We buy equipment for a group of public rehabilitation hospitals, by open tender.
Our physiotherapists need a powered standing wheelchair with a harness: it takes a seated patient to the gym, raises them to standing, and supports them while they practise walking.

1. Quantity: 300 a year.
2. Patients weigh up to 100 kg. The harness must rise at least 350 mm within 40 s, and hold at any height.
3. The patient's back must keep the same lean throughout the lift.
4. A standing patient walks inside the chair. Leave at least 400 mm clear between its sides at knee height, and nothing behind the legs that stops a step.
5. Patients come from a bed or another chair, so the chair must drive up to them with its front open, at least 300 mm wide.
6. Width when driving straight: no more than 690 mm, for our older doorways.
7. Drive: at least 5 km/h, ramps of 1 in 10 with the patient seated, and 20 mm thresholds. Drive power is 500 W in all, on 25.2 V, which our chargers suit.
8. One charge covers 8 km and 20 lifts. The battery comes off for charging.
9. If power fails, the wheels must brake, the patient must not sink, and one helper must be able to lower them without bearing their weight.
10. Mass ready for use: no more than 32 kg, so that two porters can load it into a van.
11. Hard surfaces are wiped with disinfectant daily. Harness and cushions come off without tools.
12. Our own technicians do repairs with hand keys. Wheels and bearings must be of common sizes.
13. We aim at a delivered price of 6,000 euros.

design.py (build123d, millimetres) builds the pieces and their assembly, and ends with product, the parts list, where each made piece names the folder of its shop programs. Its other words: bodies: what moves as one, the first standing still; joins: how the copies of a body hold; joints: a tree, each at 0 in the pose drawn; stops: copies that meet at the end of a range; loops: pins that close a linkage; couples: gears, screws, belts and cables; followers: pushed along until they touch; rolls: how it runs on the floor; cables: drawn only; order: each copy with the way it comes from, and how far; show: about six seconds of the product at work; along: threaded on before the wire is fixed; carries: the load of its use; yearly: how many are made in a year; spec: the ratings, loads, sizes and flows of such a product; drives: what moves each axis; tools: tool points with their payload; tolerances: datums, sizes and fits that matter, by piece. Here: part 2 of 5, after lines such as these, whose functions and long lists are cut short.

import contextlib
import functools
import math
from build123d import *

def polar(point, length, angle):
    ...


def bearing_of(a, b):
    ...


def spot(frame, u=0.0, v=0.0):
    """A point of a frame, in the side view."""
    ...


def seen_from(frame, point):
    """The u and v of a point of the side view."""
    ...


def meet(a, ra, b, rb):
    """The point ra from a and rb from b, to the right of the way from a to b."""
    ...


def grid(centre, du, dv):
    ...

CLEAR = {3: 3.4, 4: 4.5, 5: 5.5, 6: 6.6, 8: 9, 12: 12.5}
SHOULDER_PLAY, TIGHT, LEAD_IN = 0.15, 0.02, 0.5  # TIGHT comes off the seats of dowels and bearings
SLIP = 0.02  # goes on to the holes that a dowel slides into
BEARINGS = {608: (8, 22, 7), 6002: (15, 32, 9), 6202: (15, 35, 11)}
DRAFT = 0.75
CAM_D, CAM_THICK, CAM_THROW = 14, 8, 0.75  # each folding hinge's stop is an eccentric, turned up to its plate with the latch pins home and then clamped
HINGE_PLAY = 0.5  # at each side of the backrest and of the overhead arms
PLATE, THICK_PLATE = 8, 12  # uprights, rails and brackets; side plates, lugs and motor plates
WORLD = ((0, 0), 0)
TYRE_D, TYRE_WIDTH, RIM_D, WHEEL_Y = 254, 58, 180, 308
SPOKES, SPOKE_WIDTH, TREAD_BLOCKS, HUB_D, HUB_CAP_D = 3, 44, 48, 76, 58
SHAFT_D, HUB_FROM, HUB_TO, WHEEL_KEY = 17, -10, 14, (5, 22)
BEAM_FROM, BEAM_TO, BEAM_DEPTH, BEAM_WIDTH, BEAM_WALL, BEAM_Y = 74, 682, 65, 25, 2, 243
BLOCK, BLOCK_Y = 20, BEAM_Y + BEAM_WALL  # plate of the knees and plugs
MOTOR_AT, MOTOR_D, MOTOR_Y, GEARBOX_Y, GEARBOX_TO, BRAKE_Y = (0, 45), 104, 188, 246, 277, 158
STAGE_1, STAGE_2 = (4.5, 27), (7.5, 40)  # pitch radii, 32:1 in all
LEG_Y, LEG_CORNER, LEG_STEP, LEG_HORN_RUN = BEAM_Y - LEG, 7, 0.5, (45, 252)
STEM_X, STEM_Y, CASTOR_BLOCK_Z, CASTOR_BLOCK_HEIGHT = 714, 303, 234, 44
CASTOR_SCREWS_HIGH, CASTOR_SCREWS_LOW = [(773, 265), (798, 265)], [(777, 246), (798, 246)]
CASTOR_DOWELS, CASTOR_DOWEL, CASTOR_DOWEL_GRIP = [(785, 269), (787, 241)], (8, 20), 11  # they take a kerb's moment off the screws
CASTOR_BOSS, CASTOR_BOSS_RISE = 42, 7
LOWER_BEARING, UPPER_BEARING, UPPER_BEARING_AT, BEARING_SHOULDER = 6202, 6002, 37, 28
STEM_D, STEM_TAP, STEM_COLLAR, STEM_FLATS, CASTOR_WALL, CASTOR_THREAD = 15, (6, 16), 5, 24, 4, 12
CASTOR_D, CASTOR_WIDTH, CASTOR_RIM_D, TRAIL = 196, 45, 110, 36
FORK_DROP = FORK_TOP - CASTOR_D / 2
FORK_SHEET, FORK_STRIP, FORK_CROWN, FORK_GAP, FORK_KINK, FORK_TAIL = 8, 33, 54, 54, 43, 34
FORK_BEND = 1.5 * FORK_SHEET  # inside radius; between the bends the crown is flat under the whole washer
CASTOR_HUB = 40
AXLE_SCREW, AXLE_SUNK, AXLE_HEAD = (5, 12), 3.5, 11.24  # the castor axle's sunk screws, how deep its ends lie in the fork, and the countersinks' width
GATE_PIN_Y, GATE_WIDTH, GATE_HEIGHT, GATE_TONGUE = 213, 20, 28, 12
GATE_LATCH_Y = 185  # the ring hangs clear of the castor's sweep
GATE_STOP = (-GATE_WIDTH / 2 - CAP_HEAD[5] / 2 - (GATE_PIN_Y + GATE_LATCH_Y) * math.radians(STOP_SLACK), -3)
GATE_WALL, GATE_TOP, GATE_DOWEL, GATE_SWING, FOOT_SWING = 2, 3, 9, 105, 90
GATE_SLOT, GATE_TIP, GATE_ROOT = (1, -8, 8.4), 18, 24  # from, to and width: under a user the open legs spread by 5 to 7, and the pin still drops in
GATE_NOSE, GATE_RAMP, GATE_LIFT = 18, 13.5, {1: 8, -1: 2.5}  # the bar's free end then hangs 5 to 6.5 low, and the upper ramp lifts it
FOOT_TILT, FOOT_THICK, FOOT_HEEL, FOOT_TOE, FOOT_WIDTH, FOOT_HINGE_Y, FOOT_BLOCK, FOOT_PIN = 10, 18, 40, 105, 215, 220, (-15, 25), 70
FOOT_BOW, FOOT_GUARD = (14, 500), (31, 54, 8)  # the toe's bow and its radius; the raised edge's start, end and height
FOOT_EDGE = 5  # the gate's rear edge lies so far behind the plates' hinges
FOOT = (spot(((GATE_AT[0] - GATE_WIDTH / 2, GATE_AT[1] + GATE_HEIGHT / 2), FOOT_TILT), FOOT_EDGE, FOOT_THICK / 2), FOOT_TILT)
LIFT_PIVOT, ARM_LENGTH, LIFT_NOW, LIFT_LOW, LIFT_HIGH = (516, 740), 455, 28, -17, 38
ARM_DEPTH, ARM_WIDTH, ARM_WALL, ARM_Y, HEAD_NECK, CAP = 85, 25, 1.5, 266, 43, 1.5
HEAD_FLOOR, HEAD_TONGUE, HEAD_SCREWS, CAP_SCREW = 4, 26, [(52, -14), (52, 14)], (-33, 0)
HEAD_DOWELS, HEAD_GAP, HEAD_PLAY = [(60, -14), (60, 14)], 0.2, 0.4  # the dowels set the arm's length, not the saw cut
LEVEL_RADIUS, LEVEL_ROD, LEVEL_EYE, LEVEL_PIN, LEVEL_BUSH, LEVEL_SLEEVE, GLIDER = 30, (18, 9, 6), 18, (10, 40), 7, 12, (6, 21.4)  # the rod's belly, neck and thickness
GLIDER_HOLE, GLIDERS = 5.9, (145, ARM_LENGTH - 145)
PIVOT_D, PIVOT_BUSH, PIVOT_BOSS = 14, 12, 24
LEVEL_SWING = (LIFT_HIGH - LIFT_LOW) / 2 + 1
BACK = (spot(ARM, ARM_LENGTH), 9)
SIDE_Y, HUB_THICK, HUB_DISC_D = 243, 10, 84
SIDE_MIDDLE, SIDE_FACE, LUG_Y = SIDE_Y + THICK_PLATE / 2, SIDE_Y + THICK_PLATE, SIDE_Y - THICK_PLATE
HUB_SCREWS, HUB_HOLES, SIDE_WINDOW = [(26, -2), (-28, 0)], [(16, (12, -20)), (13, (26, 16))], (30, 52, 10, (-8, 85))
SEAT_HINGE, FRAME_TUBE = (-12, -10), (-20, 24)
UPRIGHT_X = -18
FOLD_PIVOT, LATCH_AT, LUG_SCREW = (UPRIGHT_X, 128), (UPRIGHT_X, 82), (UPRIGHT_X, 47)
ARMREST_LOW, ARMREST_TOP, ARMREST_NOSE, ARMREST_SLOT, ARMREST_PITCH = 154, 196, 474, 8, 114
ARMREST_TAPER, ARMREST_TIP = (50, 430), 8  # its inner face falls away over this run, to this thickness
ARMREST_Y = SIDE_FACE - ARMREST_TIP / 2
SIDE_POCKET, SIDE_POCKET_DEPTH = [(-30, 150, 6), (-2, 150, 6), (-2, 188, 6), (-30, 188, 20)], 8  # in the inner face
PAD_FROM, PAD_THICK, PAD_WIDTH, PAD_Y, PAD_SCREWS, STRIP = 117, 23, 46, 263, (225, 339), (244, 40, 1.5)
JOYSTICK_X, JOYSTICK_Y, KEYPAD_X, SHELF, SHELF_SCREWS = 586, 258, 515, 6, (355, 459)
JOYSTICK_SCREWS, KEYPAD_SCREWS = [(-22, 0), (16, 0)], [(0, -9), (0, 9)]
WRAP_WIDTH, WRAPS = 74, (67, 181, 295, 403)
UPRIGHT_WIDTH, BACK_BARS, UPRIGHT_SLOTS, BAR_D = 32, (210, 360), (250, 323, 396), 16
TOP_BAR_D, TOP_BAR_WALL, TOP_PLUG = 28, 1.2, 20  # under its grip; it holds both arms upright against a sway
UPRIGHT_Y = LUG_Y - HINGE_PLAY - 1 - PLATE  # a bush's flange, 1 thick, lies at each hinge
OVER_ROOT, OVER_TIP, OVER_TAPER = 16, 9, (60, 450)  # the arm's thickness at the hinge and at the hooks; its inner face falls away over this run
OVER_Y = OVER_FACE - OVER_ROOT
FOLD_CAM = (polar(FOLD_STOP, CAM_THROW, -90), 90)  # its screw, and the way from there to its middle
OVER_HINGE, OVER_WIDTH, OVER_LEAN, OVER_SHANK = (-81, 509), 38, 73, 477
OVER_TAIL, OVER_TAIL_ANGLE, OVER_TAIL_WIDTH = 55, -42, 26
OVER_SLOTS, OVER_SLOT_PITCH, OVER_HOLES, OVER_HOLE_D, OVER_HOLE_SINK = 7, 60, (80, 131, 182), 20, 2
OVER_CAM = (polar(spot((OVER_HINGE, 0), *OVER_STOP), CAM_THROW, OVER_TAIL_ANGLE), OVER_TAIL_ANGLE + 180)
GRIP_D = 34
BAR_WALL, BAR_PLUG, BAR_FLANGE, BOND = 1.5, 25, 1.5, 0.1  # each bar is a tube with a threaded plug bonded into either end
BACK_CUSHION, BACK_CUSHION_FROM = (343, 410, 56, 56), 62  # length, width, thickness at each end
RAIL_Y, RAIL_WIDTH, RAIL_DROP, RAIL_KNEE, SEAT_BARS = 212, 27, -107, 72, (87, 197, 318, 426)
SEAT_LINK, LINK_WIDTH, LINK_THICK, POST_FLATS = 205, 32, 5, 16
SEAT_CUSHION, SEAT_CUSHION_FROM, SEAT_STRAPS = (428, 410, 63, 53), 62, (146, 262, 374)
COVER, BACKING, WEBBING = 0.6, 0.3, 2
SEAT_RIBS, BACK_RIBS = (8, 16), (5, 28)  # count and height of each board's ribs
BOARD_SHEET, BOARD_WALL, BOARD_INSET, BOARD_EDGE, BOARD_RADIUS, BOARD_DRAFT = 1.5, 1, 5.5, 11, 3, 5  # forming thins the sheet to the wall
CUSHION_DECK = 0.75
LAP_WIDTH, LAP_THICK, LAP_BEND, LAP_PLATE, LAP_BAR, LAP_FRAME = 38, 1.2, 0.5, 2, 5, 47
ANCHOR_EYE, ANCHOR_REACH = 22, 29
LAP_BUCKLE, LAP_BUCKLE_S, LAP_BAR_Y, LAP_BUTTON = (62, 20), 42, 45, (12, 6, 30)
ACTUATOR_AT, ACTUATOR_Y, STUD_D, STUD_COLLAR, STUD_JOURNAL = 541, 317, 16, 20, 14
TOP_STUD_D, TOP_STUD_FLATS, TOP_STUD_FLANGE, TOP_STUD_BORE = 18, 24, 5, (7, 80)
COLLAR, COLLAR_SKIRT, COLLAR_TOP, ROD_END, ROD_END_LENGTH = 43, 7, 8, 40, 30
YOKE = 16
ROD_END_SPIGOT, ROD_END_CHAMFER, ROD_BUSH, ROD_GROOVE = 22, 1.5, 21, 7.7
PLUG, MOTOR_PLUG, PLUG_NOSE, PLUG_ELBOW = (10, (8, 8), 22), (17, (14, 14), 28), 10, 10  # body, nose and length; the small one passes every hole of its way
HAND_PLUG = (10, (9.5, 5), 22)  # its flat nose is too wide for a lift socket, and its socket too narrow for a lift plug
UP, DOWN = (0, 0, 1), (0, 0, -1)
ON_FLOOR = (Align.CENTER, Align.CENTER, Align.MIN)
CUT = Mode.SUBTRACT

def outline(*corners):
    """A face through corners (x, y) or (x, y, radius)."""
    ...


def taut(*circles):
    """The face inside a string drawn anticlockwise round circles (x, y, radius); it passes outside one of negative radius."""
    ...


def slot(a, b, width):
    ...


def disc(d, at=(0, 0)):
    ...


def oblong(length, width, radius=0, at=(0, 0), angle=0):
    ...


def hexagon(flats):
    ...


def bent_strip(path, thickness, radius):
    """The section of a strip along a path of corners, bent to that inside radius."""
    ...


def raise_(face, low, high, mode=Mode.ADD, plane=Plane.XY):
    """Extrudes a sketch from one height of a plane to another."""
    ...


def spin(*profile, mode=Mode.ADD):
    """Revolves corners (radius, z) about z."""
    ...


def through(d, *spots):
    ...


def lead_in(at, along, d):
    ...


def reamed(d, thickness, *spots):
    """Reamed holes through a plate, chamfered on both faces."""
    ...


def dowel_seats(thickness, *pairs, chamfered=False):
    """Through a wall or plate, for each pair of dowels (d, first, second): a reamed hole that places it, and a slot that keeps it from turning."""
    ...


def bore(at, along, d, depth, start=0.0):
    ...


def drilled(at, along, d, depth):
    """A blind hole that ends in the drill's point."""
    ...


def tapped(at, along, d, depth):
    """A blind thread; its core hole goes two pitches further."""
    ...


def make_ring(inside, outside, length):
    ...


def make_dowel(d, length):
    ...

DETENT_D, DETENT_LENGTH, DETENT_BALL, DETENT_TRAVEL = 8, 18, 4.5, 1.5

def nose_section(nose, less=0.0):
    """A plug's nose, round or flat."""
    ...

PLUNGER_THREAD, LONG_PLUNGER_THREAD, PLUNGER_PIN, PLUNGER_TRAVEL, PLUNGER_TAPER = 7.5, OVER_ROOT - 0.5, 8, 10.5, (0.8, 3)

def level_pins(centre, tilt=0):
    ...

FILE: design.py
def make_cluster():
    low, top = GEARBOX_Y + 3.1, GEARBOX_TO - 3.1
    with BuildPart() as cluster:
        spin((0, low - 5), (4, low - 5), (4, low), (8, low), (8, low + 1), (STAGE_1[1], low + 1), (STAGE_1[1], low + 9), (STAGE_2[0], low + 9), (STAGE_2[0], top), (4, top), (4, top + 5), (0, top + 5))
    return cluster.part


def make_output_shaft():
    r, low, top, seat, end = SHAFT_D / 2, GEARBOX_Y + 14, GEARBOX_TO - 5, WHEEL_Y + HUB_FROM, WHEEL_Y + HUB_TO - 0.5
    with BuildPart() as shaft:
        spin((0, GEARBOX_Y - 7), (r, GEARBOX_Y - 7), (r, GEARBOX_Y + 3), (11, GEARBOX_Y + 3), (11, low + 4), (33, low + 4), (33, low), (STAGE_2[1], low), (STAGE_2[1], top), (33, top), (33, top - 4),
             (11, top - 4), (11, GEARBOX_TO + 2), (r, GEARBOX_TO + 2), (r, GEARBOX_TO + 12), (11, GEARBOX_TO + 12), (11, seat), (r - 0.01, seat), (r - 0.01, end), (6, end), (6, end + 11), (5, end + 12), (0, end + 12))
        raise_(oblong(WHEEL_KEY[0], WHEEL_KEY[1] + 1, 0, (0, end - (WHEEL_KEY[1] + 1) / 2)), r - 3, r + 1, CUT, Plane.YZ)
    return shaft.part


def make_brake():
    with BuildPart() as brake:
        spin((0, BRAKE_Y + 1), (14, BRAKE_Y + 1), (14, BRAKE_Y + 2), (16, BRAKE_Y + 2), (17, BRAKE_Y), (33, BRAKE_Y, 3), (33, BRAKE_Y + 14), (35, BRAKE_Y + 14), (35, MOTOR_Y), (24, MOTOR_Y), (24, MOTOR_Y - 5.2), (5, MOTOR_Y - 5.2), (5, BRAKE_Y + 5), (0, BRAKE_Y + 5))
        raise_(outline((-7, 30), (7, 30), (5, 66, 4), (-5, 66, 4)), BRAKE_Y + 16, BRAKE_Y + 22)
    return brake.part


def make_wheel_rim():
    r, w = RIM_D / 2, TYRE_WIDTH / 2
    with BuildPart() as rim:
        spin((r - 3, 2 - w), (r + 2, 2 - w), (r + 2, 5 - w), (r, 5 - w), (r, w - 3), (r + 2, w - 3), (r + 2, w + 1, 1.5), (r - 10, w + 1, 1), (r - 10, w - 3), (r - 3, w - 8))
        spin((0, HUB_FROM), (16, HUB_FROM), (18, HUB_TO - 4), (HUB_D / 2, HUB_TO - 2), (HUB_D / 2, w + 1), (0, w + 1))
        for k in range(SPOKES):
            angle = k * 360 / SPOKES
            raise_(oblong(64, SPOKE_WIDTH, 0, polar((0, 0), 52, angle), angle), w - 10, w + 1)
            raise_((oblong(60, SPOKE_WIDTH - 16, 0, polar((0, 0), 62, angle), angle) & disc(2 * r - 20)) - disc(HUB_D + 2), w - 6, w + 1, CUT)
        raise_(disc(HUB_CAP_D - 4), HUB_TO, w + 1, CUT)
        Hole(SHAFT_D / 2)
        raise_(oblong(4, WHEEL_KEY[0], 0, (SHAFT_D / 2 + 0.3, 0)), HUB_FROM, HUB_TO, CUT)
    return rim.part


def make_drive_tyre():
    r, w, bead = TYRE_D / 2, TYRE_WIDTH / 2, RIM_D / 2
    with BuildPart() as tyre:
        spin((bead, 5 - w), (bead + 2, 5 - w), (bead + 2, 1 - w), (bead + 8, -w, 6), (r, -w, 20), (r, w, 20), (bead + 8, w, 6), (bead + 2, w - 1), (bead + 2, w - 3), (bead, w - 3))
        grooves = []
        for side in (-1, 1):
            wedge = Plane.XZ * outline((r - 1.5, 3 * side), (r + 4, 3 * side), (r + 4, w * side), (r - 12, w * side), (r - 4, 19 * side))
            groove = Solid.extrude(wedge, (0, 2.5, 0)).rotate(Axis.X, -22 * side)
            grooves += [groove.rotate(Axis.Z, (k + side / 4) * 360 / TREAD_BLOCKS) for k in range(TREAD_BLOCKS)]
        add(grooves, mode=CUT)
    return tyre.part


def make_hub_cap():
    r = HUB_CAP_D / 2
    with BuildPart() as cap:
        spin((r - 3.5, -5), (r - 2, -5), (r - 2, 0), (r, 0), (r, 1.5), (r - 6, 4, 10), (r - 9, 4), (r - 9.5, 3.4), (r - 10.5, 3.4), (r - 11, 4.1), (0, 4.5), (0, 3), (r - 6, 2.2), (r - 3.5, 1))
    return cap.part


# ---------------------------------------------------------------- castors, gate and foot plates

BOSS_TOP = CASTOR_BLOCK_HEIGHT + CASTOR_BOSS_RISE


def make_left_castor_block():
    """Seen from above, with the stem at the origin; z = 0 is its underside."""
    inner, front, r = BEAM_Y - STEM_Y, 808 - STEM_X, CASTOR_BOSS / 2
    with BuildPart() as block:
        raise_(outline((front, inner), (front, r, 76), (-r, r, r), (-r, -r, r), (30, -r, 20), (50, -42, 20), (50, inner)), 0, CASTOR_BLOCK_HEIGHT)
        raise_(disc(CASTOR_BOSS), CASTOR_BLOCK_HEIGHT, BOSS_TOP)
        floor, bend = inner + CASTOR_THREAD, 76 - CASTOR_WALL
        hollow = outline((r, 30), (r, CASTOR_WALL - r), (32, CASTOR_WALL - r, 4), (59, floor), (front, floor), (front, 30)) & disc(2 * bend, (front - 76, r - 76))
        hollow = hollow.face().fillet_2d(7, [v for v in hollow.vertices() if v.X < r + 1 or v.Y < floor + 1])
        raise_(hollow, 0, CASTOR_BLOCK_HEIGHT - CASTOR_WALL, CUT)
        for number, z, along, depth in ((LOWER_BEARING, 0, UP, BEARINGS[LOWER_BEARING][2]), (UPPER_BEARING, BOSS_TOP, DOWN, BOSS_TOP - UPPER_BEARING_AT)):
            bore((0, 0, z), along, BEARINGS[number][1] - TIGHT, depth)
            lead_in((0, 0, z), along, BEARINGS[number][1] - TIGHT)
        Hole(BEARING_SHOULDER / 2)
        for x, z in CASTOR_SCREWS_HIGH + CASTOR_SCREWS_LOW:
            bore((x - STEM_X, inner, z - CASTOR_BLOCK_Z), (0, 1, 0), 6, CASTOR_THREAD + 9)
        for x, z in CASTOR_DOWELS:
            bore((x - STEM_X, inner, z - CASTOR_BLOCK_Z), (0, 1, 0), CASTOR_DOWEL[0] - TIGHT, CASTOR_THREAD + 1)
    return block.part


def make_right_castor_block():
    return mirror(make_left_castor_block(), Plane.XZ)


STEM_TOP = UPPER_BEARING_AT + BEARINGS[UPPER_BEARING][2]
STEM_THREAD, STEM_RELIEF, STEM_SEAT = FORK_SHEET + 19, (9.5, 3), 21


def make_stem():
    """Its hexagon and the nut's washer clamp the fork's crown from bend to bend."""
    r, neck = STEM_D / 2, STEM_RELIEF[0] / 2
    top = STEM_COLLAR + STEM_TOP - 0.5  # the washer above it bears on the bearing's inner ring
    with BuildPart() as stem:
        spin((0, -STEM_THREAD), (5, -STEM_THREAD), (6, 1 - STEM_THREAD), (6, -STEM_RELIEF[1]), (neck, -STEM_RELIEF[1]), (neck, 0), (STEM_SEAT / 2, 0), (STEM_SEAT / 2, STEM_COLLAR), (r, STEM_COLLAR),
             (r, top - LEAD_IN), (r - LEAD_IN, top), (0, top))
        raise_(hexagon(STEM_FLATS), 0, STEM_COLLAR - 1)
        tapped((0, 0, top), DOWN, *STEM_TAP)
    return stem.part


def make_stem_spacer():
    return make_ring(STEM_D + 0.2, STEM_D + 4, UPPER_BEARING_AT - BEARINGS[LOWER_BEARING][2])


def make_inner_spacer():
    return make_ring(8.2, 12, CASTOR_HUB - 2 * BEARINGS[608][2])


def make_outer_spacer():
    return make_ring(8.2, 12, (FORK_GAP - CASTOR_HUB) / 2)


def make_castor_axle():
    """Its ends lie in the fork's legs, which the sunk screws draw on to the spacers."""
    half = FORK_GAP / 2 + FORK_SHEET - AXLE_SUNK
    with BuildPart() as axle:
        Cylinder(BEARINGS[608][0] / 2 - 0.01, 2 * half)
        chamfer(axle.edges().filter_by(GeomType.CIRCLE), LEAD_IN)
        for k in (-1, 1):
            tapped((0, 0, k * half), (0, 0, -k), AXLE_SCREW[0], 10)
    return axle.part


def make_stem_cap():
    r = BEARINGS[UPPER_BEARING][1] / 2
    with BuildPart() as cap:
        spin((r - 2.5, -3.8), (r - 0.5, -3.8), (r + 0.03, -3.3), (r + 0.03, 0), (r + 2, 0), (r + 2, 1.2), (0, 2), (0, 0.5), (r - 2.5, 0))
    return cap.part


FORK_CROWN_DEPTH = 2 * FORK_SHEET + 1
FORK_LEAN = math.degrees(math.atan2(TRAIL, FORK_DROP - FORK_CROWN_DEPTH))
FORK_LEG = ((TRAIL, -FORK_DROP), FORK_LEAN - 90)
FORK_HOLES = [spot(FORK_LEG, 0), spot(FORK_LEG, 21)]
FORK_PATH = [(k * y / 2, z) for k in (-1, 1) for y, z in [(FORK_GAP + FORK_SHEET, -FORK_DROP - FORK_TAIL - 10), (FORK_GAP + FORK_SHEET, -FORK_KINK), (FORK_CROWN, -FORK_SHEET / 2)][::-k]]


def fork_side_view():
    half = FORK_STRIP / 2
    across = half * math.cos(math.radians(FORK_LEAN))
    return [(-half, 1), (-half, -FORK_CROWN_DEPTH), (*spot(FORK_LEG, FORK_TAIL, -across), 4), (*spot(FORK_LEG, FORK_TAIL, across), 4), (half, -FORK_CROWN_DEPTH), (half, 1)]


def make_fork():
    with BuildPart() as fork:
        raise_(bent_strip(FORK_PATH, FORK_SHEET, FORK_BEND), -FORK_STRIP, 3 * FORK_STRIP, plane=Plane.YZ)
        raise_(outline(*fork_side_view()), -FORK_GAP, FORK_GAP, Mode.INTERSECT, Plane.XZ)
        bore((0, 0, 1), DOWN, CLEAR[12], FORK_SHEET + 3)
        for k in (-1, 1):
            with Locations(*[Plane((x, k * (FORK_GAP / 2 + FORK_SHEET), z), z_dir=(0, k, 0)) for x, z in FORK_HOLES]):
                CounterSinkHole(4.05, AXLE_HEAD / 2, FORK_SHEET + 1, 90)
    return fork.part


def make_castor_rim():
    r, w = CASTOR_RIM_D / 2, CASTOR_HUB / 2
    with BuildPart() as rim:
        spin((9, 7 - w), (10.97, 7 - w), (10.97, -w), (15, -w), (16, -2), (r - 3, -2), (r - 3, 2 - w), (r, 2 - w), (r, w - 2), (r - 3, w - 2), (r - 3, 2), (16, 2), (15, w), (10.97, w), (10.97, w - 7), (9, w - 7))
    return rim.part


def make_castor_trim():
    """The three bright spokes on each face of the wheel."""
    with BuildPart() as trim:
        raise_(disc(40) - disc(32), 2, 16)
        for k in range(SPOKES):
            frame = ((0, 0), k * 360 / SPOKES)
            spoke = outline(spot(frame, 17, -9), (*spot(frame, 49, -16), 3), (*spot(frame, 49, 16), 3), spot(frame, 17, 9))
            raise_(spoke - oblong(16, 11, 2, spot(frame, 34), frame[1]), 2, 16)
    return trim.part


def make_castor_tyre():
    r, w, bead = CASTOR_D / 2, CASTOR_WIDTH / 2, CASTOR_RIM_D / 2
    with BuildPart() as tyre:
        spin((bead, 4 - w), (bead + 10, -w, 10), (r, -w, 20), (r, w, 20), (bead + 10, w, 10), (bead, w - 4))
        for z, depth in ((-12, 4), (-4, 1.5), (4, 1.5), (12, 4)):
            raise_(disc(2 * r + 4) - disc(2 * (r - depth)), z - 0.8, z + 0.8, CUT)
        with PolarLocations(r - 4, TREAD_BLOCKS):
            with Locations((0, 0, w - 2), (0, 0, 2 - w)):
                Box(10, 1.2, 8, mode=CUT)
    return tyre.part


GATE_END, HINGE_STEP = 10, 15  # how far the prongs and the hinge tongue's step lie beyond the pins


def tongue_blank(shape, reach, step):
    """Seen from above, with the gate's pin at the origin and the leg toward +y. It stands on the leg at the bar's full height."""
    raise_(shape, -GATE_HEIGHT / 2, GATE_HEIGHT / 2)
    for low in (-GATE_HEIGHT / 2, GATE_TONGUE / 2):
        raise_(oblong(60, 60, 0, (0, step - 30)), low, low + (GATE_HEIGHT - GATE_TONGUE) / 2, CUT)
    tapped((0, reach, 0), (0, -1, 0), 6, 11.6)


def make_hinge_tongue():
    reach, half = LEG_Y - GATE_PIN_Y, GATE_WIDTH / 2
    with BuildPart() as tongue:
        tongue_blank(outline((-half, -half, 9), (half, -half, 9), (half, reach), (-half, reach)), reach, HINGE_STEP)
        through(8 - TIGHT, (0, 0))
        bore((0, reach, -GATE_DOWEL), (0, -1, 0), 4 + SLIP, reach - HINGE_STEP)
    return tongue.part


def make_gate_tongue():
    """The gate's fork rides up its ramps, and meets the screw behind them."""
    reach, half, step = LEG_Y - GATE_LATCH_Y, GATE_WIDTH / 2, GATE_END + 0.5
    with BuildPart() as tongue:
        tongue_blank(outline((-2 * half, -GATE_TIP, 4), (GATE_NOSE, -GATE_TIP, 3), (GATE_NOSE, -1, 3), (half, 7, 7), (half, reach), (-half, reach), (-half, 14, 10), (-2 * half, 4, 4)), reach, step)
        for k, rise in GATE_LIFT.items():
            ramp = outline((GATE_NOSE - GATE_RAMP, k * GATE_TONGUE / 2), (GATE_NOSE, k * GATE_TONGUE / 2), (GATE_NOSE, k * (GATE_TONGUE / 2 - rise)))
            raise_(ramp, -step, GATE_TIP, CUT, Plane.XZ)
        raise_(slot((0, GATE_SLOT[0]), (0, GATE_SLOT[1]), GATE_SLOT[2]), -GATE_TONGUE / 2, GATE_TONGUE / 2, CUT)
        through(5, GATE_STOP)
        drilled((0, reach, GATE_DOWEL), (0, -1, 0), 4 + SLIP, 8)
    return tongue.part


def make_gate_bar():
    """x runs across the chair, y is up. Both prongs bear on the hinge's dowel."""
    gap, half, latch_root, hinge_root = GATE_TONGUE / 2 + 0.2, GATE_HEIGHT / 2, GATE_LATCH_Y - GATE_ROOT, GATE_PIN_Y - 16
    with BuildPart() as bar:
        forks = [(k * x, k * y, *r) for k, pin, root in ((1, GATE_LATCH_Y, latch_root), (-1, GATE_PIN_Y, hinge_root))
                 for x, y, *r in [(pin + GATE_END, -half, 2), (pin + GATE_END, -gap), (root, -gap, 4.5), (root, gap, 4.5), (pin + GATE_END, gap), (pin + GATE_END, half, 2)]]
        raise_(outline(*forks), -GATE_WIDTH / 2, GATE_WIDTH / 2)
        bore((-GATE_PIN_Y, -half, 0), (0, 1, 0), 8 + SLIP, GATE_HEIGHT)
        lead_in((-GATE_PIN_Y, -half, 0), (0, 1, 0), 8 + SLIP)
        bore((GATE_LATCH_Y, -half, 0), (0, 1, 0), 14, half)
        raise_(oblong(latch_root + hinge_root - 16, GATE_WIDTH - 2 * GATE_WALL, 6.5, ((latch_root - hinge_root) / 2, 0)), GATE_TOP - half, half, CUT, Plane.XZ)
    return bar.part


# The notch in a foot plate ends in a lip. Down, the lip lies on the block's toe; up, it has passed a sprung ball, and the plate meets the block's fence.
FOOT_NOTCH, FOOT_GAP, FOOT_LIP, FOOT_FENCE, DETENT_AT = 37.9, 0.5, 1.4, (-2, 9.5), (36.9, 2.3)
FOOT_SKIN, FOOT_WALL, FOOT_BEARING, FOOT_RIB, FOOT_RIB_PITCH, FOOT_BORE = 3, 2.5, 4, 1.8, 41, 8.3
FOOT_SEATS, FOOT_GROOVES = (-2, 12), range(-20, 76, 15)
NUT_TRAP = (18, 10.6)  # two cheeks keep the hinge's nut from turning


def make_right_foot_block():
    """z is the plate's hinge; x runs toward the middle of the chair."""
    back, t, toe = FOOT_HINGE_Y - LEG_Y, FOOT_THICK / 2, FOOT_NOTCH + FOOT_BEARING
    with BuildPart() as block:
        raise_(outline((back, -7.5, 2), (back + BLOCK, -7.5, 20), (toe, -3.6, 1), (toe, FOOT_LIP - 0.2, 1), (back + BLOCK, FOOT_LIP - 0.2, 5.5), (back + BLOCK, 34, 2), (-t, 34, 5.5), (-t, 46, 1), (back, 46, 1)), *FOOT_BLOCK)
        for low, high in zip(FOOT_BLOCK, FOOT_FENCE):  # the fence stands between the heads of the castor block's upper screws
            raise_(oblong(40, 20, 0, (0, 44)), *sorted((low, high)), CUT)
        through(8.1, (0, 0))
        for u, v in (seen_from(FOOT, at) for at in CASTOR_SCREWS_LOW):
            bore((back, v, u), (1, 0, 0), CLEAR[6], BLOCK)
        bore((0, DETENT_AT[0], DETENT_AT[1]), (0, -1, 0), DETENT_D, 2 * DETENT_AT[0])
    return block.part


def make_left_foot_block():
    return mirror(make_right_foot_block(), Plane.YZ)


def foot_outline(wall=0, bearing=0):
    edge, inner, deep = wall - FOOT_THICK / 2, FOOT_WIDTH - wall, FOOT_NOTCH + bearing
    rear, front = FOOT_BLOCK[0] - FOOT_GAP - bearing, FOOT_BLOCK[1] + FOOT_GAP + bearing
    return outline((wall - FOOT_HEEL, edge, 5 - wall), (rear, edge, 5 - wall), (rear, deep, 0.5 + bearing), (front, deep, 0.5 + bearing), (front, edge, 5 - wall),
                   (FOOT_TOE - FOOT_BOW[0] - wall, edge, 16 - wall), (FOOT_TOE - wall, (edge + inner) / 2, FOOT_BOW[1] - wall), (FOOT_TOE - FOOT_BOW[0] - wall, inner, 32 - wall), (wall - FOOT_HEEL, inner, 32 - wall))


def foot_lip_relief():
    """What is left open under the lip, for the block's toe."""
    with BuildPart() as relief:
        room = oblong(FOOT_BLOCK[1] - FOOT_BLOCK[0] + 2 * FOOT_GAP, 12, 0, (sum(FOOT_BLOCK) / 2, FOOT_NOTCH + 1))
        extrude(Plane.XY.offset(-FOOT_THICK / 2) * room, amount=FOOT_THICK / 2 + FOOT_LIP, dir=UP, taper=DRAFT)
    return relief.part


def foot_moulding():
    """x is its hinge; y runs toward the middle of the chair. Crossed ribs carry a tread on its toe back to the hinge."""
    t, first = FOOT_THICK / 2, FOOT_NOTCH + 14
    with BuildPart() as plate:
        extrude(Plane.XY.offset(-t) * foot_outline(), amount=FOOT_THICK, dir=UP, taper=DRAFT)
        fillet(plate.edges().group_by(Axis.Z)[-1], 3)
        start, end, rise = FOOT_GUARD
        extrude(Plane.XY.offset(-t) * oblong(end - start, FOOT_WALL, 0, ((start + end) / 2, FOOT_WALL / 2 - t)), amount=FOOT_THICK + rise, dir=UP, taper=DRAFT)
        fillet(plate.edges().group_by(Axis.Z)[-1].filter_by(Axis.Y), 3)
        field = oblong(4 * FOOT_TOE, FOOT_WIDTH, 0, (0, first + FOOT_WIDTH / 2))
        crossed = [oblong(3 * FOOT_WIDTH, FOOT_RIB, 0, (FOOT_SEATS[1], first + k * FOOT_RIB_PITCH), angle) & field for k in range(-2, 8) for angle in (45, 135)]
        ribs = [oblong(4 * FOOT_TOE, FOOT_RIB, 0, (0, first)), oblong(FOOT_RIB, 2 * first, 0, (64, 0)), *[oblong(FOOT_WALL, 3 * FOOT_WIDTH, 0, (x, 0)) & field for x in FOOT_SEATS]]
        ribs += [oblong(NUT_TRAP[0], FOOT_RIB, 0, (FOOT_PIN - FOOT_HEEL, k * (NUT_TRAP[1] + FOOT_RIB) / 2)) for k in (-1, 1)]
        for pocket in (foot_outline(FOOT_WALL, FOOT_BEARING) - ribs - crossed).faces():  # ribbed underside
            extrude(Plane.XY.offset(-t) * pocket, amount=FOOT_THICK - FOOT_SKIN, dir=UP, taper=DRAFT, mode=CUT)
        for x in FOOT_SEATS:  # these ribs reach down, and lie flat on the gate
            sole = [(u, -t - (u + FOOT_EDGE) * math.tan(math.radians(FOOT_TILT))) for u in (x - FOOT_WALL / 2 + 0.1, x + FOOT_WALL / 2 - 0.1)]
            raise_(outline((x - FOOT_WALL / 2 + 0.05, -t), *sole, (x + FOOT_WALL / 2 - 0.05, -t)), 6 - FOOT_WIDTH, -first, plane=Plane.XZ)
        for x in FOOT_GROOVES:
            raise_(slot((x, 55), (x, 185), 4), t - 0.6, t, CUT)
    return plate.part


def make_right_foot_plate():
    with BuildPart() as plate:
        add(foot_moulding())
        add(foot_lip_relief(), mode=CUT)
        bore((-FOOT_HEEL, 0, 0), (1, 0, 0), FOOT_BORE, FOOT_PIN + 1)
    return plate.part


def make_left_foot_plate():
    return mirror(make_right_foot_plate(), Plane.YZ)


# ---------------------------------------------------------------- lift arms

ARM_SEATS = [(4, *HEAD_DOWELS), (4, *[(ARM_LENGTH - u, -v) for u, v in HEAD_DOWELS])]

def make_arm_tube():
    with BuildPart() as tube:
        section = oblong(ARM_DEPTH, ARM_WIDTH, ARM_WALL, (0, ARM_WIDTH / 2)) - oblong(ARM_DEPTH - 2 * ARM_WALL, ARM_WIDTH - 2 * ARM_WALL, 0, (0, ARM_WIDTH / 2))
        raise_(section, HEAD_NECK + HEAD_GAP, ARM_LENGTH - HEAD_NECK - HEAD_GAP, plane=Plane.YZ)
        for u, v in HEAD_SCREWS:
            for x in (u, ARM_LENGTH - u):
                bore((x, v, ARM_WIDTH), DOWN, CLEAR[4], ARM_WALL + 1)
        dowel_seats(ARM_WALL, *ARM_SEATS)
    return tube.part


def head_outline(radius, end):
    return outline((-radius, -radius, radius), (end, -radius), (end, radius), (-radius, radius, radius))


HEAD_TOP, HEAD_BOSS, PIVOT_SLEEVE = ARM_WIDTH - CAP, PIVOT_BUSH - 1, PIVOT_BUSH + SHOULDER_PLAY
LEVEL_FLOOR = HEAD_FLOOR + 0.2  # where the flanges of the rods' bushes lie


def make_arm_head():
    """z = 0 is its inner face; the tongue lies toward +x."""
    r, end, fit = ARM_DEPTH / 2, HEAD_NECK + HEAD_TONGUE, ARM_DEPTH / 2 - ARM_WALL - HEAD_PLAY
    with BuildPart() as head:
        raise_(head_outline(r, HEAD_NECK), 0, HEAD_TOP)
        nose = [(HEAD_NECK, fit), (end - 3, fit), (end, fit - 1)]
        raise_(outline(*nose, *[(x, -y) for x, y in nose[::-1]]), ARM_WALL + 1.5 * HEAD_PLAY, HEAD_TOP)
        rim, boss = r - 3, 5
        nook = meet((0, 0), rim - 3.5, CAP_SCREW, boss + 3.5)
        half = [Edge.make_line((end + 10, 0), (end + 10, fit - 2.5)), Edge.make_line((end + 10, fit - 2.5), (36, fit - 2.5)), Edge.make_line((36, fit - 2.5), (24, rim)), Edge.make_line((24, rim), (0, rim)),
                Edge.make_three_point_arc((0, rim), polar((0, 0), rim, 130), polar((0, 0), rim, bearing_of((0, 0), nook)))]
        touch = polar(CAP_SCREW, boss, bearing_of(CAP_SCREW, nook))
        half += [Edge.make_three_point_arc(half[-1] @ 1, polar(nook, 3.5, 215), touch), Edge.make_three_point_arc(touch, polar(CAP_SCREW, boss, 45), polar(CAP_SCREW, boss, 0))]
        room = Face(Wire(half + [e.mirror(Plane.XZ) for e in half]))
        raise_(room - [slot(a, b, 9) for a, b in zip(HEAD_SCREWS, HEAD_DOWELS)] - disc(PIVOT_BOSS), HEAD_FLOOR, HEAD_TOP, CUT)
        raise_(disc(PIVOT_BOSS), HEAD_BOSS, HEAD_TOP, CUT)
        for k in (90, -90):
            with BuildSketch():
                SlotArc(Edge.make_three_point_arc(*(polar((0, 0), LEVEL_RADIUS, k + f * LEVEL_SWING) for f in (-1, 0, 1))), LEVEL_PIN[0] + 2)
            extrude(amount=HEAD_FLOOR, mode=CUT)
        reamed(PIVOT_D + 2, HEAD_BOSS, (0, 0))
        for at in HEAD_SCREWS:
            tapped((*at, HEAD_TOP), DOWN, 4, 10)
        through(4 - TIGHT, *HEAD_DOWELS)
        tapped((*CAP_SCREW, HEAD_TOP), DOWN, 3, 8)
    return head.part


def make_arm_cap():
    with BuildPart() as cap:
        raise_(head_outline(ARM_DEPTH / 2, HEAD_NECK) - slot((9, 0), (25, 0), PLUG[0] + 1), 0, CAP)
        through(CLEAR[3], CAP_SCREW)
    return cap.part


def make_level_rod():
    """It is widest in the middle, where a pushed rod would bow."""
    (belly, neck, thick), eye, sweep = LEVEL_ROD, LEVEL_EYE / 2, 3000
    with BuildPart() as rod:
        edge = [(0, 0, eye), (16, -neck / 2 - 20, -20), (ARM_LENGTH / 2, sweep - belly / 2, sweep), (ARM_LENGTH - 16, -neck / 2 - 20, -20)]
        raise_(taut(*edge, *[(ARM_LENGTH - x, -y, r) for x, y, r in edge]), 0, thick)
        reamed(LEVEL_PIN[0] + 2, thick, (0, 0), (ARM_LENGTH, 0))
        through(GLIDER_HOLE, *[(u, 0) for u in GLIDERS])
    return rod.part


def make_rod_glider():
    """It stands between the arm's walls, and shortens the length over which a pushed rod can bow."""
    return make_dowel(*GLIDER)


def make_level_sleeve():
    """It keeps its rod off the cap."""
    return make_ring(LEVEL_PIN[0] + 0.1, LEVEL_PIN[0] + 4, LEVEL_SLEEVE)


def make_pivot_sleeve():
    """A screw clamps it, and a bush turns on it."""
    return make_ring(8.2, PIVOT_D - 0.02, PIVOT_SLEEVE)


HINGE_SLEEVE = PLATE + 1 + 2 * HINGE_PLAY


def make_hinge_sleeve():
    return make_ring(8.2, PIVOT_D - 0.02, HINGE_SLEEVE)


# ---------------------------------------------------------------- back frame, backrest and overhead arms

def armrest_slots():
    low, high = ARMREST_LOW + 8, ARMREST_TOP - 8
    starts = [ARMREST_SLOT + k * ARMREST_PITCH for k in range(4)]
    return [outline((x + 14, low, 5), (x + 108 - 6 * (x == starts[-1]), low, 5), (x + 92 - 10 * (x == starts[-1]), high, 6), (x - 2, high, 5)) for x in starts]


def taper(run, fall, frame, level, way):
    """Cuts a face at that level away along a frame's u: not at all before the run, and by the fall from its end on."""
    side = outline((run[0], level), (run[1], level + way * fall), (run[1] + 300, level + way * fall), (run[1] + 300, level))
    raise_(side, -300, 300, CUT, Plane((*frame[0], 0), x_dir=(*polar((0, 0), 1, frame[1]), 0), z_dir=(*polar((0, 0), 1, frame[1] - 90), 0)))


def make_side_plate():
    """The right one; z = 0 is its inner face."""
    with BuildPart() as plate:
        shape = outline((-38, -38, 30), (38, -38, 30), (38, 28, 20), (22, 56, 20), (22, ARMREST_LOW, 12), (ARMREST_NOSE + 4, ARMREST_LOW, 2), (444, ARMREST_TOP, 50), (-38, ARMREST_TOP, 28))
        raise_(shape - armrest_slots() - oblong(*SIDE_WINDOW) - [disc(*hole) for hole in HUB_HOLES], 0, THICK_PLATE)
        taper(ARMREST_TAPER, THICK_PLATE - ARMREST_TIP, WORLD, 0, 1)
        raise_(outline(*SIDE_POCKET), 0, SIDE_POCKET_DEPTH, CUT)
        through(CLEAR[8], (0, 0), SEAT_HINGE, FRAME_TUBE, LUG_SCREW, *HUB_SCREWS)
        reamed(TOP_STUD_D, THICK_PLATE, FOLD_PIVOT)
        reamed(LEVEL_PIN[0] + 2 * SLIP, THICK_PLATE, *level_pins((0, 0), BACK[1]))  # the level pins dowel the hub to it
        through(4, *[(ARMREST_SLOT - 4 + k * ARMREST_PITCH, 172) for k in range(4)])
        for x in PAD_SCREWS:
            tapped((x, ARMREST_TOP, ARMREST_Y - SIDE_Y), (0, -1, 0), 4, 10)
        for x in SHELF_SCREWS:
            tapped((x, ARMREST_LOW, ARMREST_Y - SIDE_Y), (0, 1, 0), 4, 7.5)
    return plate.part


def make_left_side_plate():
    return mirror(make_side_plate(), Plane.XY)


def make_hub_disc():
    with BuildPart() as hub:
        raise_(disc(HUB_DISC_D) - slot(FRAME_TUBE, (2 * FRAME_TUBE[0], 2 * FRAME_TUBE[1]), 15) - [disc(*hole) for hole in HUB_HOLES], 0, HUB_THICK)
        through(15, SEAT_HINGE)
        through(8, (0, 0), *HUB_SCREWS)
        reamed(LEVEL_PIN[0] - TIGHT, HUB_THICK, *level_pins((0, 0), BACK[1]))
    return hub.part


def make_lug():
    with BuildPart() as lug:
        raise_(outline((-32, 37, 8), (-4, 37, 8), (15, 104, 16), (-4, 146, 14), (-32, 146, 14)) - disc(16, (UPRIGHT_X, 105)) - disc(13, (UPRIGHT_X, 64)), 0, THICK_PLATE)
        through(16, FOLD_PIVOT)
        reamed(PLUNGER_PIN + 0.1, THICK_PLATE, LATCH_AT)
        through(8, LUG_SCREW)
        through(6, FOLD_CAM[0])
    return lug.part


def make_stop_cam():
    """Its screw's hole lies toward -x."""
    with BuildPart() as cam:
        Cylinder(CAM_D / 2, CAM_THICK, align=ON_FLOOR)
        through(6.1, (-CAM_THROW, 0))
    return cam.part


TOP_STUD_THREAD = (LUG_Y + 0.5, SIDE_Y - 2.5)
ROD_END_FACE = ACTUATOR_Y - ROD_END / 2


def make_top_stud():
    """z is the distance from the middle plane: backrest journal, thread, pilot, hexagon, actuator journal. The hexagon is tightened to 60 N m."""
    (low, high), flange, r = TOP_STUD_THREAD, SIDE_FACE + TOP_STUD_FLANGE, STUD_JOURNAL / 2 - 0.01
    groove, pilot = ACTUATOR_Y + ROD_GROOVE, TOP_STUD_D / 2 - 0.02
    with BuildPart() as stud:
        spin((0, UPRIGHT_Y), (4.5, UPRIGHT_Y), (4.99, UPRIGHT_Y + 0.5), (4.99, low), (7, low), (8, low + 1), (8, high), (6.9, high), (6.9, SIDE_Y + 0.5), (pilot - 0.5, SIDE_Y + 0.5), (pilot, SIDE_Y + 1),
             (pilot, SIDE_FACE), (11, SIDE_FACE), (11, flange), (TOP_STUD_D / 2, flange + 8), (TOP_STUD_D / 2, ROD_END_FACE - 1), (r, ROD_END_FACE - 1),
             (r, groove - 2.7), (4.8, groove - 2.7), (4.8, groove + 2.7), (r, groove + 2.7), (r, groove + 4.5), (r - 0.5, groove + 5), (0, groove + 5))
        raise_(hexagon(TOP_STUD_FLATS), SIDE_FACE, flange)
        drilled((0, 0, UPRIGHT_Y), UP, *TOP_STUD_BORE)
    return stud.part


def bar_tube(d, half, wall=BAR_WALL):
    with BuildPart() as bar:
        raise_(disc(d) - disc(d - 2 * wall), BAR_FLANGE - half, half - BAR_FLANGE)
    return bar.part


def bar_plug(d, wall=BAR_WALL, length=BAR_PLUG):
    """The screw clamps its flange; z = 0 is the tube's end."""
    r = d / 2 - wall - BOND
    with BuildPart() as plug:
        spin((4, -length), (r - LEAD_IN, -length), (r, LEAD_IN - length), (r, 0), (d / 2 - BOND, 0), (d / 2 - BOND, BAR_FLANGE), (4, BAR_FLANGE))
    return plug.part


def make_bar_plug():
    return bar_plug(BAR_D)


def make_top_plug():
    return bar_plug(TOP_BAR_D, TOP_BAR_WALL, TOP_PLUG)


def make_frame_tube():
    return bar_tube(BAR_D, SIDE_Y)


def make_cross_bar():
    return bar_tube(BAR_D, RAIL_Y)


def make_top_bar():
    return bar_tube(TOP_BAR_D, OVER_Y, TOP_BAR_WALL)


def make_back_bar():
    return bar_tube(BAR_D, UPRIGHT_Y)


def make_seat_spacer():
    return make_ring(BAR_D + 0.2, BAR_D + 4, SIDE_Y - RAIL_Y - PLATE - 1.2)


def make_upright():
    half, hinge = UPRIGHT_WIDTH / 2, OVER_HINGE
    with BuildPart() as upright:
        shape = taut((*LATCH_AT, half), (UPRIGHT_X, 451, half), (*hinge, 19), (UPRIGHT_X - half - 14, 417, -14))
        raise_(shape - [oblong(17, 52, 7, (UPRIGHT_X, z)) for z in UPRIGHT_SLOTS], 0, PLATE)
        through(CLEAR[8], *[(UPRIGHT_X, z) for z in BACK_BARS])
        reamed(12, PLATE, FOLD_PIVOT)
        reamed(PIVOT_D + 2, PLATE, hinge)
        through(14, LATCH_AT)
        reamed(PLUNGER_PIN + 0.1, PLATE, polar(hinge, OVER_TAIL, OVER_TAIL_ANGLE))
        through(6, OVER_CAM[0])
    return upright.part


def make_overhead_arm():
    """The right one; its hinge is the origin, and z = 0 is its outer face."""
    half, tail = OVER_WIDTH / 2, OVER_TAIL_WIDTH / 2
    shank, stub = ((0, 0), OVER_LEAN), ((0, 0), OVER_TAIL_ANGLE)
    elbow = spot(shank, OVER_SHANK)
    lean, tip = half * math.tan(math.radians(OVER_LEAN / 2)), elbow[0] + OVER_HOLES[-1] + half
    with BuildPart() as arm:
        shape = outline((*spot(shank, -half, half), half), (*spot(shank, -half, -half), half), (elbow[0] + lean, elbow[1] - half, 14), (tip, elbow[1] - half, half), (tip, elbow[1] + half, half), (elbow[0] - lean, elbow[1] + half, 16))
        windows = [oblong(44, 19, 7, spot(shank, 58 + k * OVER_SLOT_PITCH), OVER_LEAN) for k in range(OVER_SLOTS)]
        raise_(shape + slot((0, 0), spot(stub, OVER_TAIL), 2 * tail) - windows, -OVER_ROOT, 0)
        taper(OVER_TAPER, OVER_ROOT - OVER_TIP, shank, -OVER_ROOT, 1)
        for x in OVER_HOLES:
            for z, way in ((0, DOWN), (-OVER_TIP, UP)):
                with Locations(Plane((elbow[0] + x, elbow[1], z), z_dir=-Vector(way))):
                    CounterSinkHole(OVER_HOLE_D / 2, OVER_HOLE_D / 2 + OVER_HOLE_SINK, OVER_TIP, 90)
        through(8.2, (0, 0))
        through(14, spot(stub, OVER_TAIL))
    return arm.part


def make_left_overhead_arm():
    return mirror(make_overhead_arm(), Plane.XY)


def make_grip():
    return make_ring(TOP_BAR_D - 0.5, GRIP_D, 2 * OVER_Y - 4)


def pad_outline():
    top = ARMREST_TOP + PAD_THICK + 1
    middle, half = sum(PAD_SCREWS) / 2, STRIP[0] / 2
    return outline((PAD_FROM, ARMREST_TOP + 0.5), (middle - half - 1, ARMREST_TOP + 0.5), (middle - half, ARMREST_TOP + STRIP[2]), (middle + half, ARMREST_TOP + STRIP[2]), (middle + half + 1, ARMREST_TOP + 0.5),
                   (444.5, ARMREST_TOP + 0.5, 50), (474, 160), (496, 166), (458, top, 80), (PAD_FROM, top))


def make_armrest_pad():
    with BuildPart() as pad:
        raise_(pad_outline(), -PAD_WIDTH / 2, PAD_WIDTH / 2)
        ends = pad.faces().filter_by(Axis.Z).edges()
        fillet([e for e in ends if e.center().Y > ARMREST_TOP + 12 or e.center().X > 478 and e.center().Y > 170], 9)
    return pad.part


def make_pad_strip():
    with BuildPart() as strip:
        raise_(oblong(STRIP[0] - 1, STRIP[1], 5), 0, STRIP[2])
        through(CLEAR[4], *[(x - sum(PAD_SCREWS) / 2, ARMREST_Y - PAD_Y) for x in PAD_SCREWS])
    return strip.part


def make_joystick_shelf():
    """Seen from above, under the right armrest."""
    bar, (rear, front) = -SIDE_MIDDLE, SHELF_SCREWS
    with BuildPart() as shelf:
        raise_(outline((rear - 8, bar - 8, 2), (front - 12, bar - 8, 6), (front + 16, -JOYSTICK_Y - 18, 10), (612, -JOYSTICK_Y - 18, 6), (612, -JOYSTICK_Y + 18, 6), (front - 8, -JOYSTICK_Y + 18, 4),
                       (front - 14, bar + 6, 4), (rear - 8, bar + 6, 2)), 0, SHELF)
        for x in (KEYPAD_X + 26, JOYSTICK_X - 3):
            raise_(oblong(26, 20, 6, (x, -JOYSTICK_Y)), 0, SHELF, CUT)
        through(CLEAR[4], *[(x, -ARMREST_Y) for x in SHELF_SCREWS], *[(JOYSTICK_X + x, y - JOYSTICK_Y) for x, y in JOYSTICK_SCREWS], *[(KEYPAD_X + x, y - JOYSTICK_Y) for x, y in KEYPAD_SCREWS])
    return shelf.part


JOYSTICK_SOCKET = (-42, -23, 9)
JOYSTICK_ROWS = [(-43, 26, 26, 46), (-40, 46, 12, 58), (-32, 62, 3, 65), (-16, 72, 0, 68), (8, 76, 0, 70), (28, 78, 3, 71), (44, 78, 24, 72), (70, 76, 40, 75), (96, 68, 51, 79), (110, 54, 57, 79), (116, 30, 63, 74)]  # x, width, bottom, top


def joystick_body(inset):
    with BuildPart() as body:
        loft([Plane.YZ.offset(x) * oblong(w - 2 * inset, high - low, 0.42 * min(w, high - low, 46), (0, (low + high) / 2)) for x, w, low, high in JOYSTICK_ROWS])
    return body.part


def make_joystick():
    with BuildPart() as case:
        add(joystick_body(0))
        add(Solid.extrude(Plane.XZ.offset(50) * oblong(146, 0.8, 0, (36, 54), 10), (0, 100, 0)) - joystick_body(0.6), mode=CUT)  # the seam of its two shells
        raise_(oblong(56, 34, 6, (-3, 0)), -0.5, 8)
        raise_(oblong(200, 100), -5, 0, CUT)
        raise_(disc(13, JOYSTICK_SOCKET[1:]), JOYSTICK_SOCKET[0], -10, plane=Plane.YZ)
        raise_(nose_section(HAND_PLUG[1], 0.04), 0, PLUG_NOSE + 0.5, CUT, Plane(JOYSTICK_SOCKET, x_dir=UP, z_dir=(1, 0, 0)))
        for x, y in grid((66, 0), 30, 30):
            raise_(disc(13, (x, y)), 66, 74.5 + 0.13 * (x - 44))
        for at in JOYSTICK_SCREWS:
            bore((*at, 0), UP, 4, 10)
    return case.part


def make_joystick_knob():
    with BuildPart() as knob:
        spin((0, 70), (21, 70), (21, 73), (15, 76), (19, 79), (14, 83), (20, 86), (19, 90), (12, 98), (6.5, 104), (7, 112), (9, 126, 3), (0, 128))
    return knob.part


def make_keypad():
    with BuildPart() as keypad:
        raise_(oblong(18, 34, 5), 0, 31)
        raise_(oblong(42, 52, 14), 31, 39)
        fillet(keypad.edges().group_by(Axis.Z)[-1], 3)
        for y in (-12, 12):
            raise_(disc(15, (0, y)), 39, 40.5)
        for at in KEYPAD_SCREWS:
            bore((*at, 0), UP, 4, 10)
    return keypad.part


WRAP_LOW = -SHELF - 9.2
WRAP_INNER, WRAP_OUTER = -THICK_PLATE / 2 - 1.7, THICK_PLATE / 2 + 7.2
WRAP_PATH = [(2.5, WRAP_LOW), (WRAP_INNER, WRAP_LOW), (WRAP_INNER, 1), (WRAP_OUTER, 1), (WRAP_OUTER, WRAP_LOW), (3.5, WRAP_LOW)]


def band(path, thickness, radius, width):
    with BuildPart() as strip:
        raise_(bent_strip(path, thickness, radius), -width / 2, width / 2)
    return strip.part


def make_cable_wrap():
    return band(WRAP_PATH, WEBBING, 3, WRAP_WIDTH)


# ---------------------------------------------------------------- seat and cushions

def make_seat_rail():
    half, knee, end = RAIL_WIDTH / 2, (RAIL_KNEE, RAIL_DROP), (SEAT_BARS[-1], RAIL_DROP)
    drop = ((0, 0), bearing_of((0, 0), knee))
    with BuildPart() as rail:
        raise_(bent_strip([(0, 0), knee, end], RAIL_WIDTH, 12) + disc(32) + disc(2 * half, end), 0, PLATE)
        for a, b in [(spot(drop, 32), spot(drop, 108)), *[((a + 19, RAIL_DROP), (b - 19, RAIL_DROP)) for a, b in zip(SEAT_BARS, SEAT_BARS[1:])]]:
            raise_(slot(a, b, 13), 0, PLATE, CUT)
        reamed(BAR_D + 2, PLATE, (0, 0))
        through(8.2, *[(u, RAIL_DROP) for u in SEAT_BARS])
    return rail.part


def make_seat_link():
    with BuildPart() as link:
        raise_(slot((0, 0), (SEAT_LINK, 0), LINK_WIDTH), 0, LINK_THICK)
        reamed(12, LINK_THICK, (0, 0), (SEAT_LINK, 0))
    return link.part


POST_LENGTH, POST_THREAD = BEAM_Y - RAIL_Y - PLATE, 21


def make_link_post():
    with BuildPart() as post:
        spin((0, -POST_THREAD), (3.2, -POST_THREAD), (4, 0.8 - POST_THREAD), (4, 0), (0, 0))
        raise_(hexagon(POST_FLATS), 0, POST_LENGTH)
        tapped((0, 0, POST_LENGTH), DOWN, 8, 15)
    return post.part


def cushion_block(sizes, inset, floor):
    """The cushion's shape, so far inside its cover; z = 0 is its back."""
    length, width, first, last = sizes
    with BuildPart() as block:
        raise_(oblong(length - 2 * inset, width - 2 * inset, 16 - inset, (length / 2, 0)), floor, 2 * first)
        split(bisect_by=Plane((0, 0, first - inset), x_dir=(length, 0, last - first), z_dir=(first - last, 0, length)), keep=Keep.BOTTOM)
        fillet(block.faces().sort_by(Axis.Z)[-1].edges(), 11 - inset)
    return block.part


def board_ribs(sizes, ribs, skin):
    """The ribs, so far outside the face of their tool; they stand twice their height apart."""
    (length, width, *_), (count, height) = sizes, ribs
    pitch = (width - 2 * BOARD_EDGE + 2 * height) / count
    half = pitch / 2 - height
    foot, run = half + skin, length - 2 * (BOARD_EDGE + half)
    side = [(foot + BOARD_RADIUS, -1), (foot + BOARD_RADIUS, skin), (foot, skin, BOARD_RADIUS - skin), (foot - height * math.tan(math.radians(BOARD_DRAFT)), height + skin, BOARD_RADIUS + skin)]
    with BuildPart() as rib:
        raise_(outline(*side, *[(-y, *rest) for y, *rest in side[::-1]]), -run / 2, run / 2, plane=Plane.YZ)
        for end in (-1, 1):
            revolve(Plane.YZ.offset(end * run / 2) * outline((0, -1), *[(-end * y, *rest) for y, *rest in side], (0, height + skin)), Axis((end * run / 2, 0, 0), UP), 180)
    return [Pos(length / 2, (k - (count - 1) / 2) * pitch) * rib.part for k in range(count)]


def cushion_board(sizes, ribs):
    """Its ribs run across the bars and out over the last one. The deck is bonded to their crests."""
    with BuildPart() as board:
        raise_(oblong(sizes[0] - 2 * BOARD_INSET, sizes[1] - 2 * BOARD_INSET, 0, (sizes[0] / 2, 0)), 0, BOARD_WALL)
        add(board_ribs(sizes, ribs, BOARD_WALL))
        add(board_ribs(sizes, ribs, 0), mode=CUT)
        split(bisect_by=Plane.XY)
    return board.part


def cushion_deck(sizes):
    """It closes the ribs, and carries the foam over its whole face."""
    with BuildPart() as deck:
        raise_(oblong(sizes[0] - 2 * BOARD_INSET, sizes[1] - 2 * BOARD_INSET, 16 - BOARD_INSET, (sizes[0] / 2, 0)), 0, CUSHION_DECK)
    return deck.part


def cushion_cover(sizes):
    with BuildPart() as cover:
        add(cushion_block(sizes, 0, 0))
        add(cushion_block(sizes, COVER, -1), mode=CUT)
    return cover.part


def cushion_backing(sizes):
    with BuildPart() as backing:
        raise_(oblong(*sizes[:2], 16, (sizes[0] / 2, 0)), 0, BACKING)
    return backing.part


def make_seat_backing():
    return cushion_backing(SEAT_CUSHION)


def make_back_backing():
    return cushion_backing(BACK_CUSHION)


def make_seat_board():
    return cushion_board(SEAT_CUSHION, SEAT_RIBS)


def make_seat_deck():
    return cushion_deck(SEAT_CUSHION)


def make_seat_foam():
    return cushion_block(SEAT_CUSHION, COVER, SEAT_RIBS[1] + BOARD_WALL + CUSHION_DECK)


def make_seat_cover():
    return cushion_cover(SEAT_CUSHION)


def make_back_board():
    return cushion_board(BACK_CUSHION, BACK_RIBS)


def make_back_deck():
    return cushion_deck(BACK_CUSHION)


def make_back_foam():
    return cushion_block(BACK_CUSHION, COVER, BACK_RIBS[1] + BOARD_WALL + CUSHION_DECK)


def make_back_cover():
    return cushion_cover(BACK_CUSHION)


SEAT_STRAP_WIDTH, BACK_STRAP_WIDTH, BACK_STRAP_DROP = 50, 34, 5
RAIL_TOP = (RAIL_WIDTH - BAR_D) / 2 + 1
SEAT_STRAP_PATH = [(RAIL_Y - 6, 22), (RAIL_Y - 6, RAIL_TOP), (RAIL_Y + PLATE + 1, RAIL_TOP), (RAIL_Y + PLATE + 1, -2.4), (RAIL_Y - 16, -2.4)]
BACK_SIDE, UPRIGHT_FRONT = BACK_CUSHION[1] / 2 + 1, (UPRIGHT_WIDTH - BAR_D) / 2 + 1
BACK_STRAP_PATH = [(BACK_SIDE, 26), (BACK_SIDE, UPRIGHT_FRONT), (UPRIGHT_Y + PLATE + 1, UPRIGHT_FRONT), (UPRIGHT_Y + PLATE + 1, -1), (UPRIGHT_Y - 70, -1)]


def make_seat_strap():
    return band(SEAT_STRAP_PATH, WEBBING, WEBBING, SEAT_STRAP_WIDTH)


def make_back_strap():
    return band(BACK_STRAP_PATH, WEBBING, WEBBING, BACK_STRAP_WIDTH)


def lap_path():
    """From the folded tail, round the buckle's adjusting bar, across the chair and round the anchor's bar; x runs across the chair, y along s."""
    half, layer = LAP_THICK / 2, LAP_THICK + 2 * LAP_BEND + 0.1
    run, slot_at = ANCHOR_REACH + half, ANCHOR_REACH - LAP_BAR - half
    near, far = LAP_BAR_Y - LAP_BAR / 2 - LAP_BEND - half, SIDE_Y + LAP_BEND + half
    under, over, behind = LAP_BUCKLE_S - LAP_PLATE / 2 - half, LAP_BUCKLE_S + LAP_PLATE / 2 + half, run - LAP_THICK - 0.1
    tail = [(190, behind - 2 * layer), (80, behind - 2 * layer), (80, behind - layer), (190, behind - layer), (190, behind), (69, behind), (48, under), (near, under)]
    return [*tail, (near, over), (50, over), (72, run), (far, run), (far, slot_at), (236, slot_at), (226, behind), (200, behind)]


def make_lap_strap():
    return band(lap_path(), LAP_THICK, LAP_BEND, LAP_WIDTH)


def make_lap_anchor():
    eye, half, slot_at = ANCHOR_EYE / 2, LAP_FRAME / 2, ANCHOR_REACH - LAP_BAR - 2
    with BuildPart() as anchor:
        raise_(taut((0, 0, eye), (slot_at - 2, 4 - half, 4), (ANCHOR_REACH - 4, 4 - half, 4), (ANCHOR_REACH - 4, half - 4, 4), (slot_at - 2, half - 4, 4)) - oblong(4, LAP_WIDTH + 2, 1, (slot_at, 0)), 0, LAP_PLATE)
        through(CLEAR[8], (0, 0))
    return anchor.part


def lap_eye(way):
    """The flat eye with the adjusting bar, toward +x or -x from the buckle's end."""
    start, end = LAP_BUCKLE[0] / 2, LAP_BAR_Y + LAP_BAR / 2
    eye = oblong(end - start, LAP_FRAME, 0, (way * (start + end) / 2, 0)) - oblong(6, LAP_WIDTH + 2, 1, (way * (end - LAP_BAR - 3), 0))
    raise_(eye, -LAP_BUCKLE_S - LAP_PLATE / 2, LAP_PLATE / 2 - LAP_BUCKLE_S, plane=Plane.XZ)


def lap_blade(mode=Mode.ADD):
    raise_(oblong(24, LAP_PLATE, 0, (12 - LAP_BUCKLE[0] / 2, LAP_BUCKLE_S)), -10, 10, mode)


def lap_button(mode=Mode.ADD):
    length, thick, width = LAP_BUTTON
    raise_(oblong(length, thick, 1.5, ((length - LAP_BUCKLE[0]) / 2 - 2, LAP_BUCKLE_S + LAP_PLATE + thick / 2)), -width / 2, width / 2, mode)


def make_lap_buckle():
    with BuildPart() as buckle:
        raise_(oblong(*LAP_BUCKLE, 4, (0, LAP_BUCKLE_S)), -LAP_FRAME / 2 - 2, LAP_FRAME / 2 + 2)
        fillet(buckle.faces().filter_by(Axis.Z).edges(), 2)
        lap_eye(1)
        lap_blade(CUT)
        lap_button(CUT)
    return buckle.part


def make_lap_tongue():
    with BuildPart() as tongue:
        lap_eye(-1)
        lap_blade()
    return tongue.part


def make_lap_button():
    with BuildPart() as button:
        lap_button()
    return button.part


# ---------------------------------------------------------------- actuators

YOKE_FACE, PIVOT_STUD_BORE = ACTUATOR_Y - YOKE / 2, 56


def make_pivot_stud():
    """z is the distance from the middle plane."""
    low, collar, end, r, j = BEAM_Y + 0.3, BEAM_Y + BEAM_WIDTH, YOKE_FACE + YOKE + 1.15, STUD_D / 2 - 0.02, STUD_JOURNAL / 2 - 0.01
    with BuildPart() as stud:
        spin((0, low), (r - 0.5, low), (r, low + 0.5), (r, collar), (STUD_COLLAR / 2, collar), (STUD_COLLAR / 2, collar + 6), (8.5, collar + 20), (8.5, YOKE_FACE - 1), (j, YOKE_FACE - 1), (j, end - 0.5), (j - 0.5, end), (0, end))
        tapped((0, 0, low), UP, 8, 17)
        drilled((0, 0, low), UP, 6.8, PIVOT_STUD_BORE)
        tapped((0, 0, end), DOWN, 6, 13)
    return stud.part
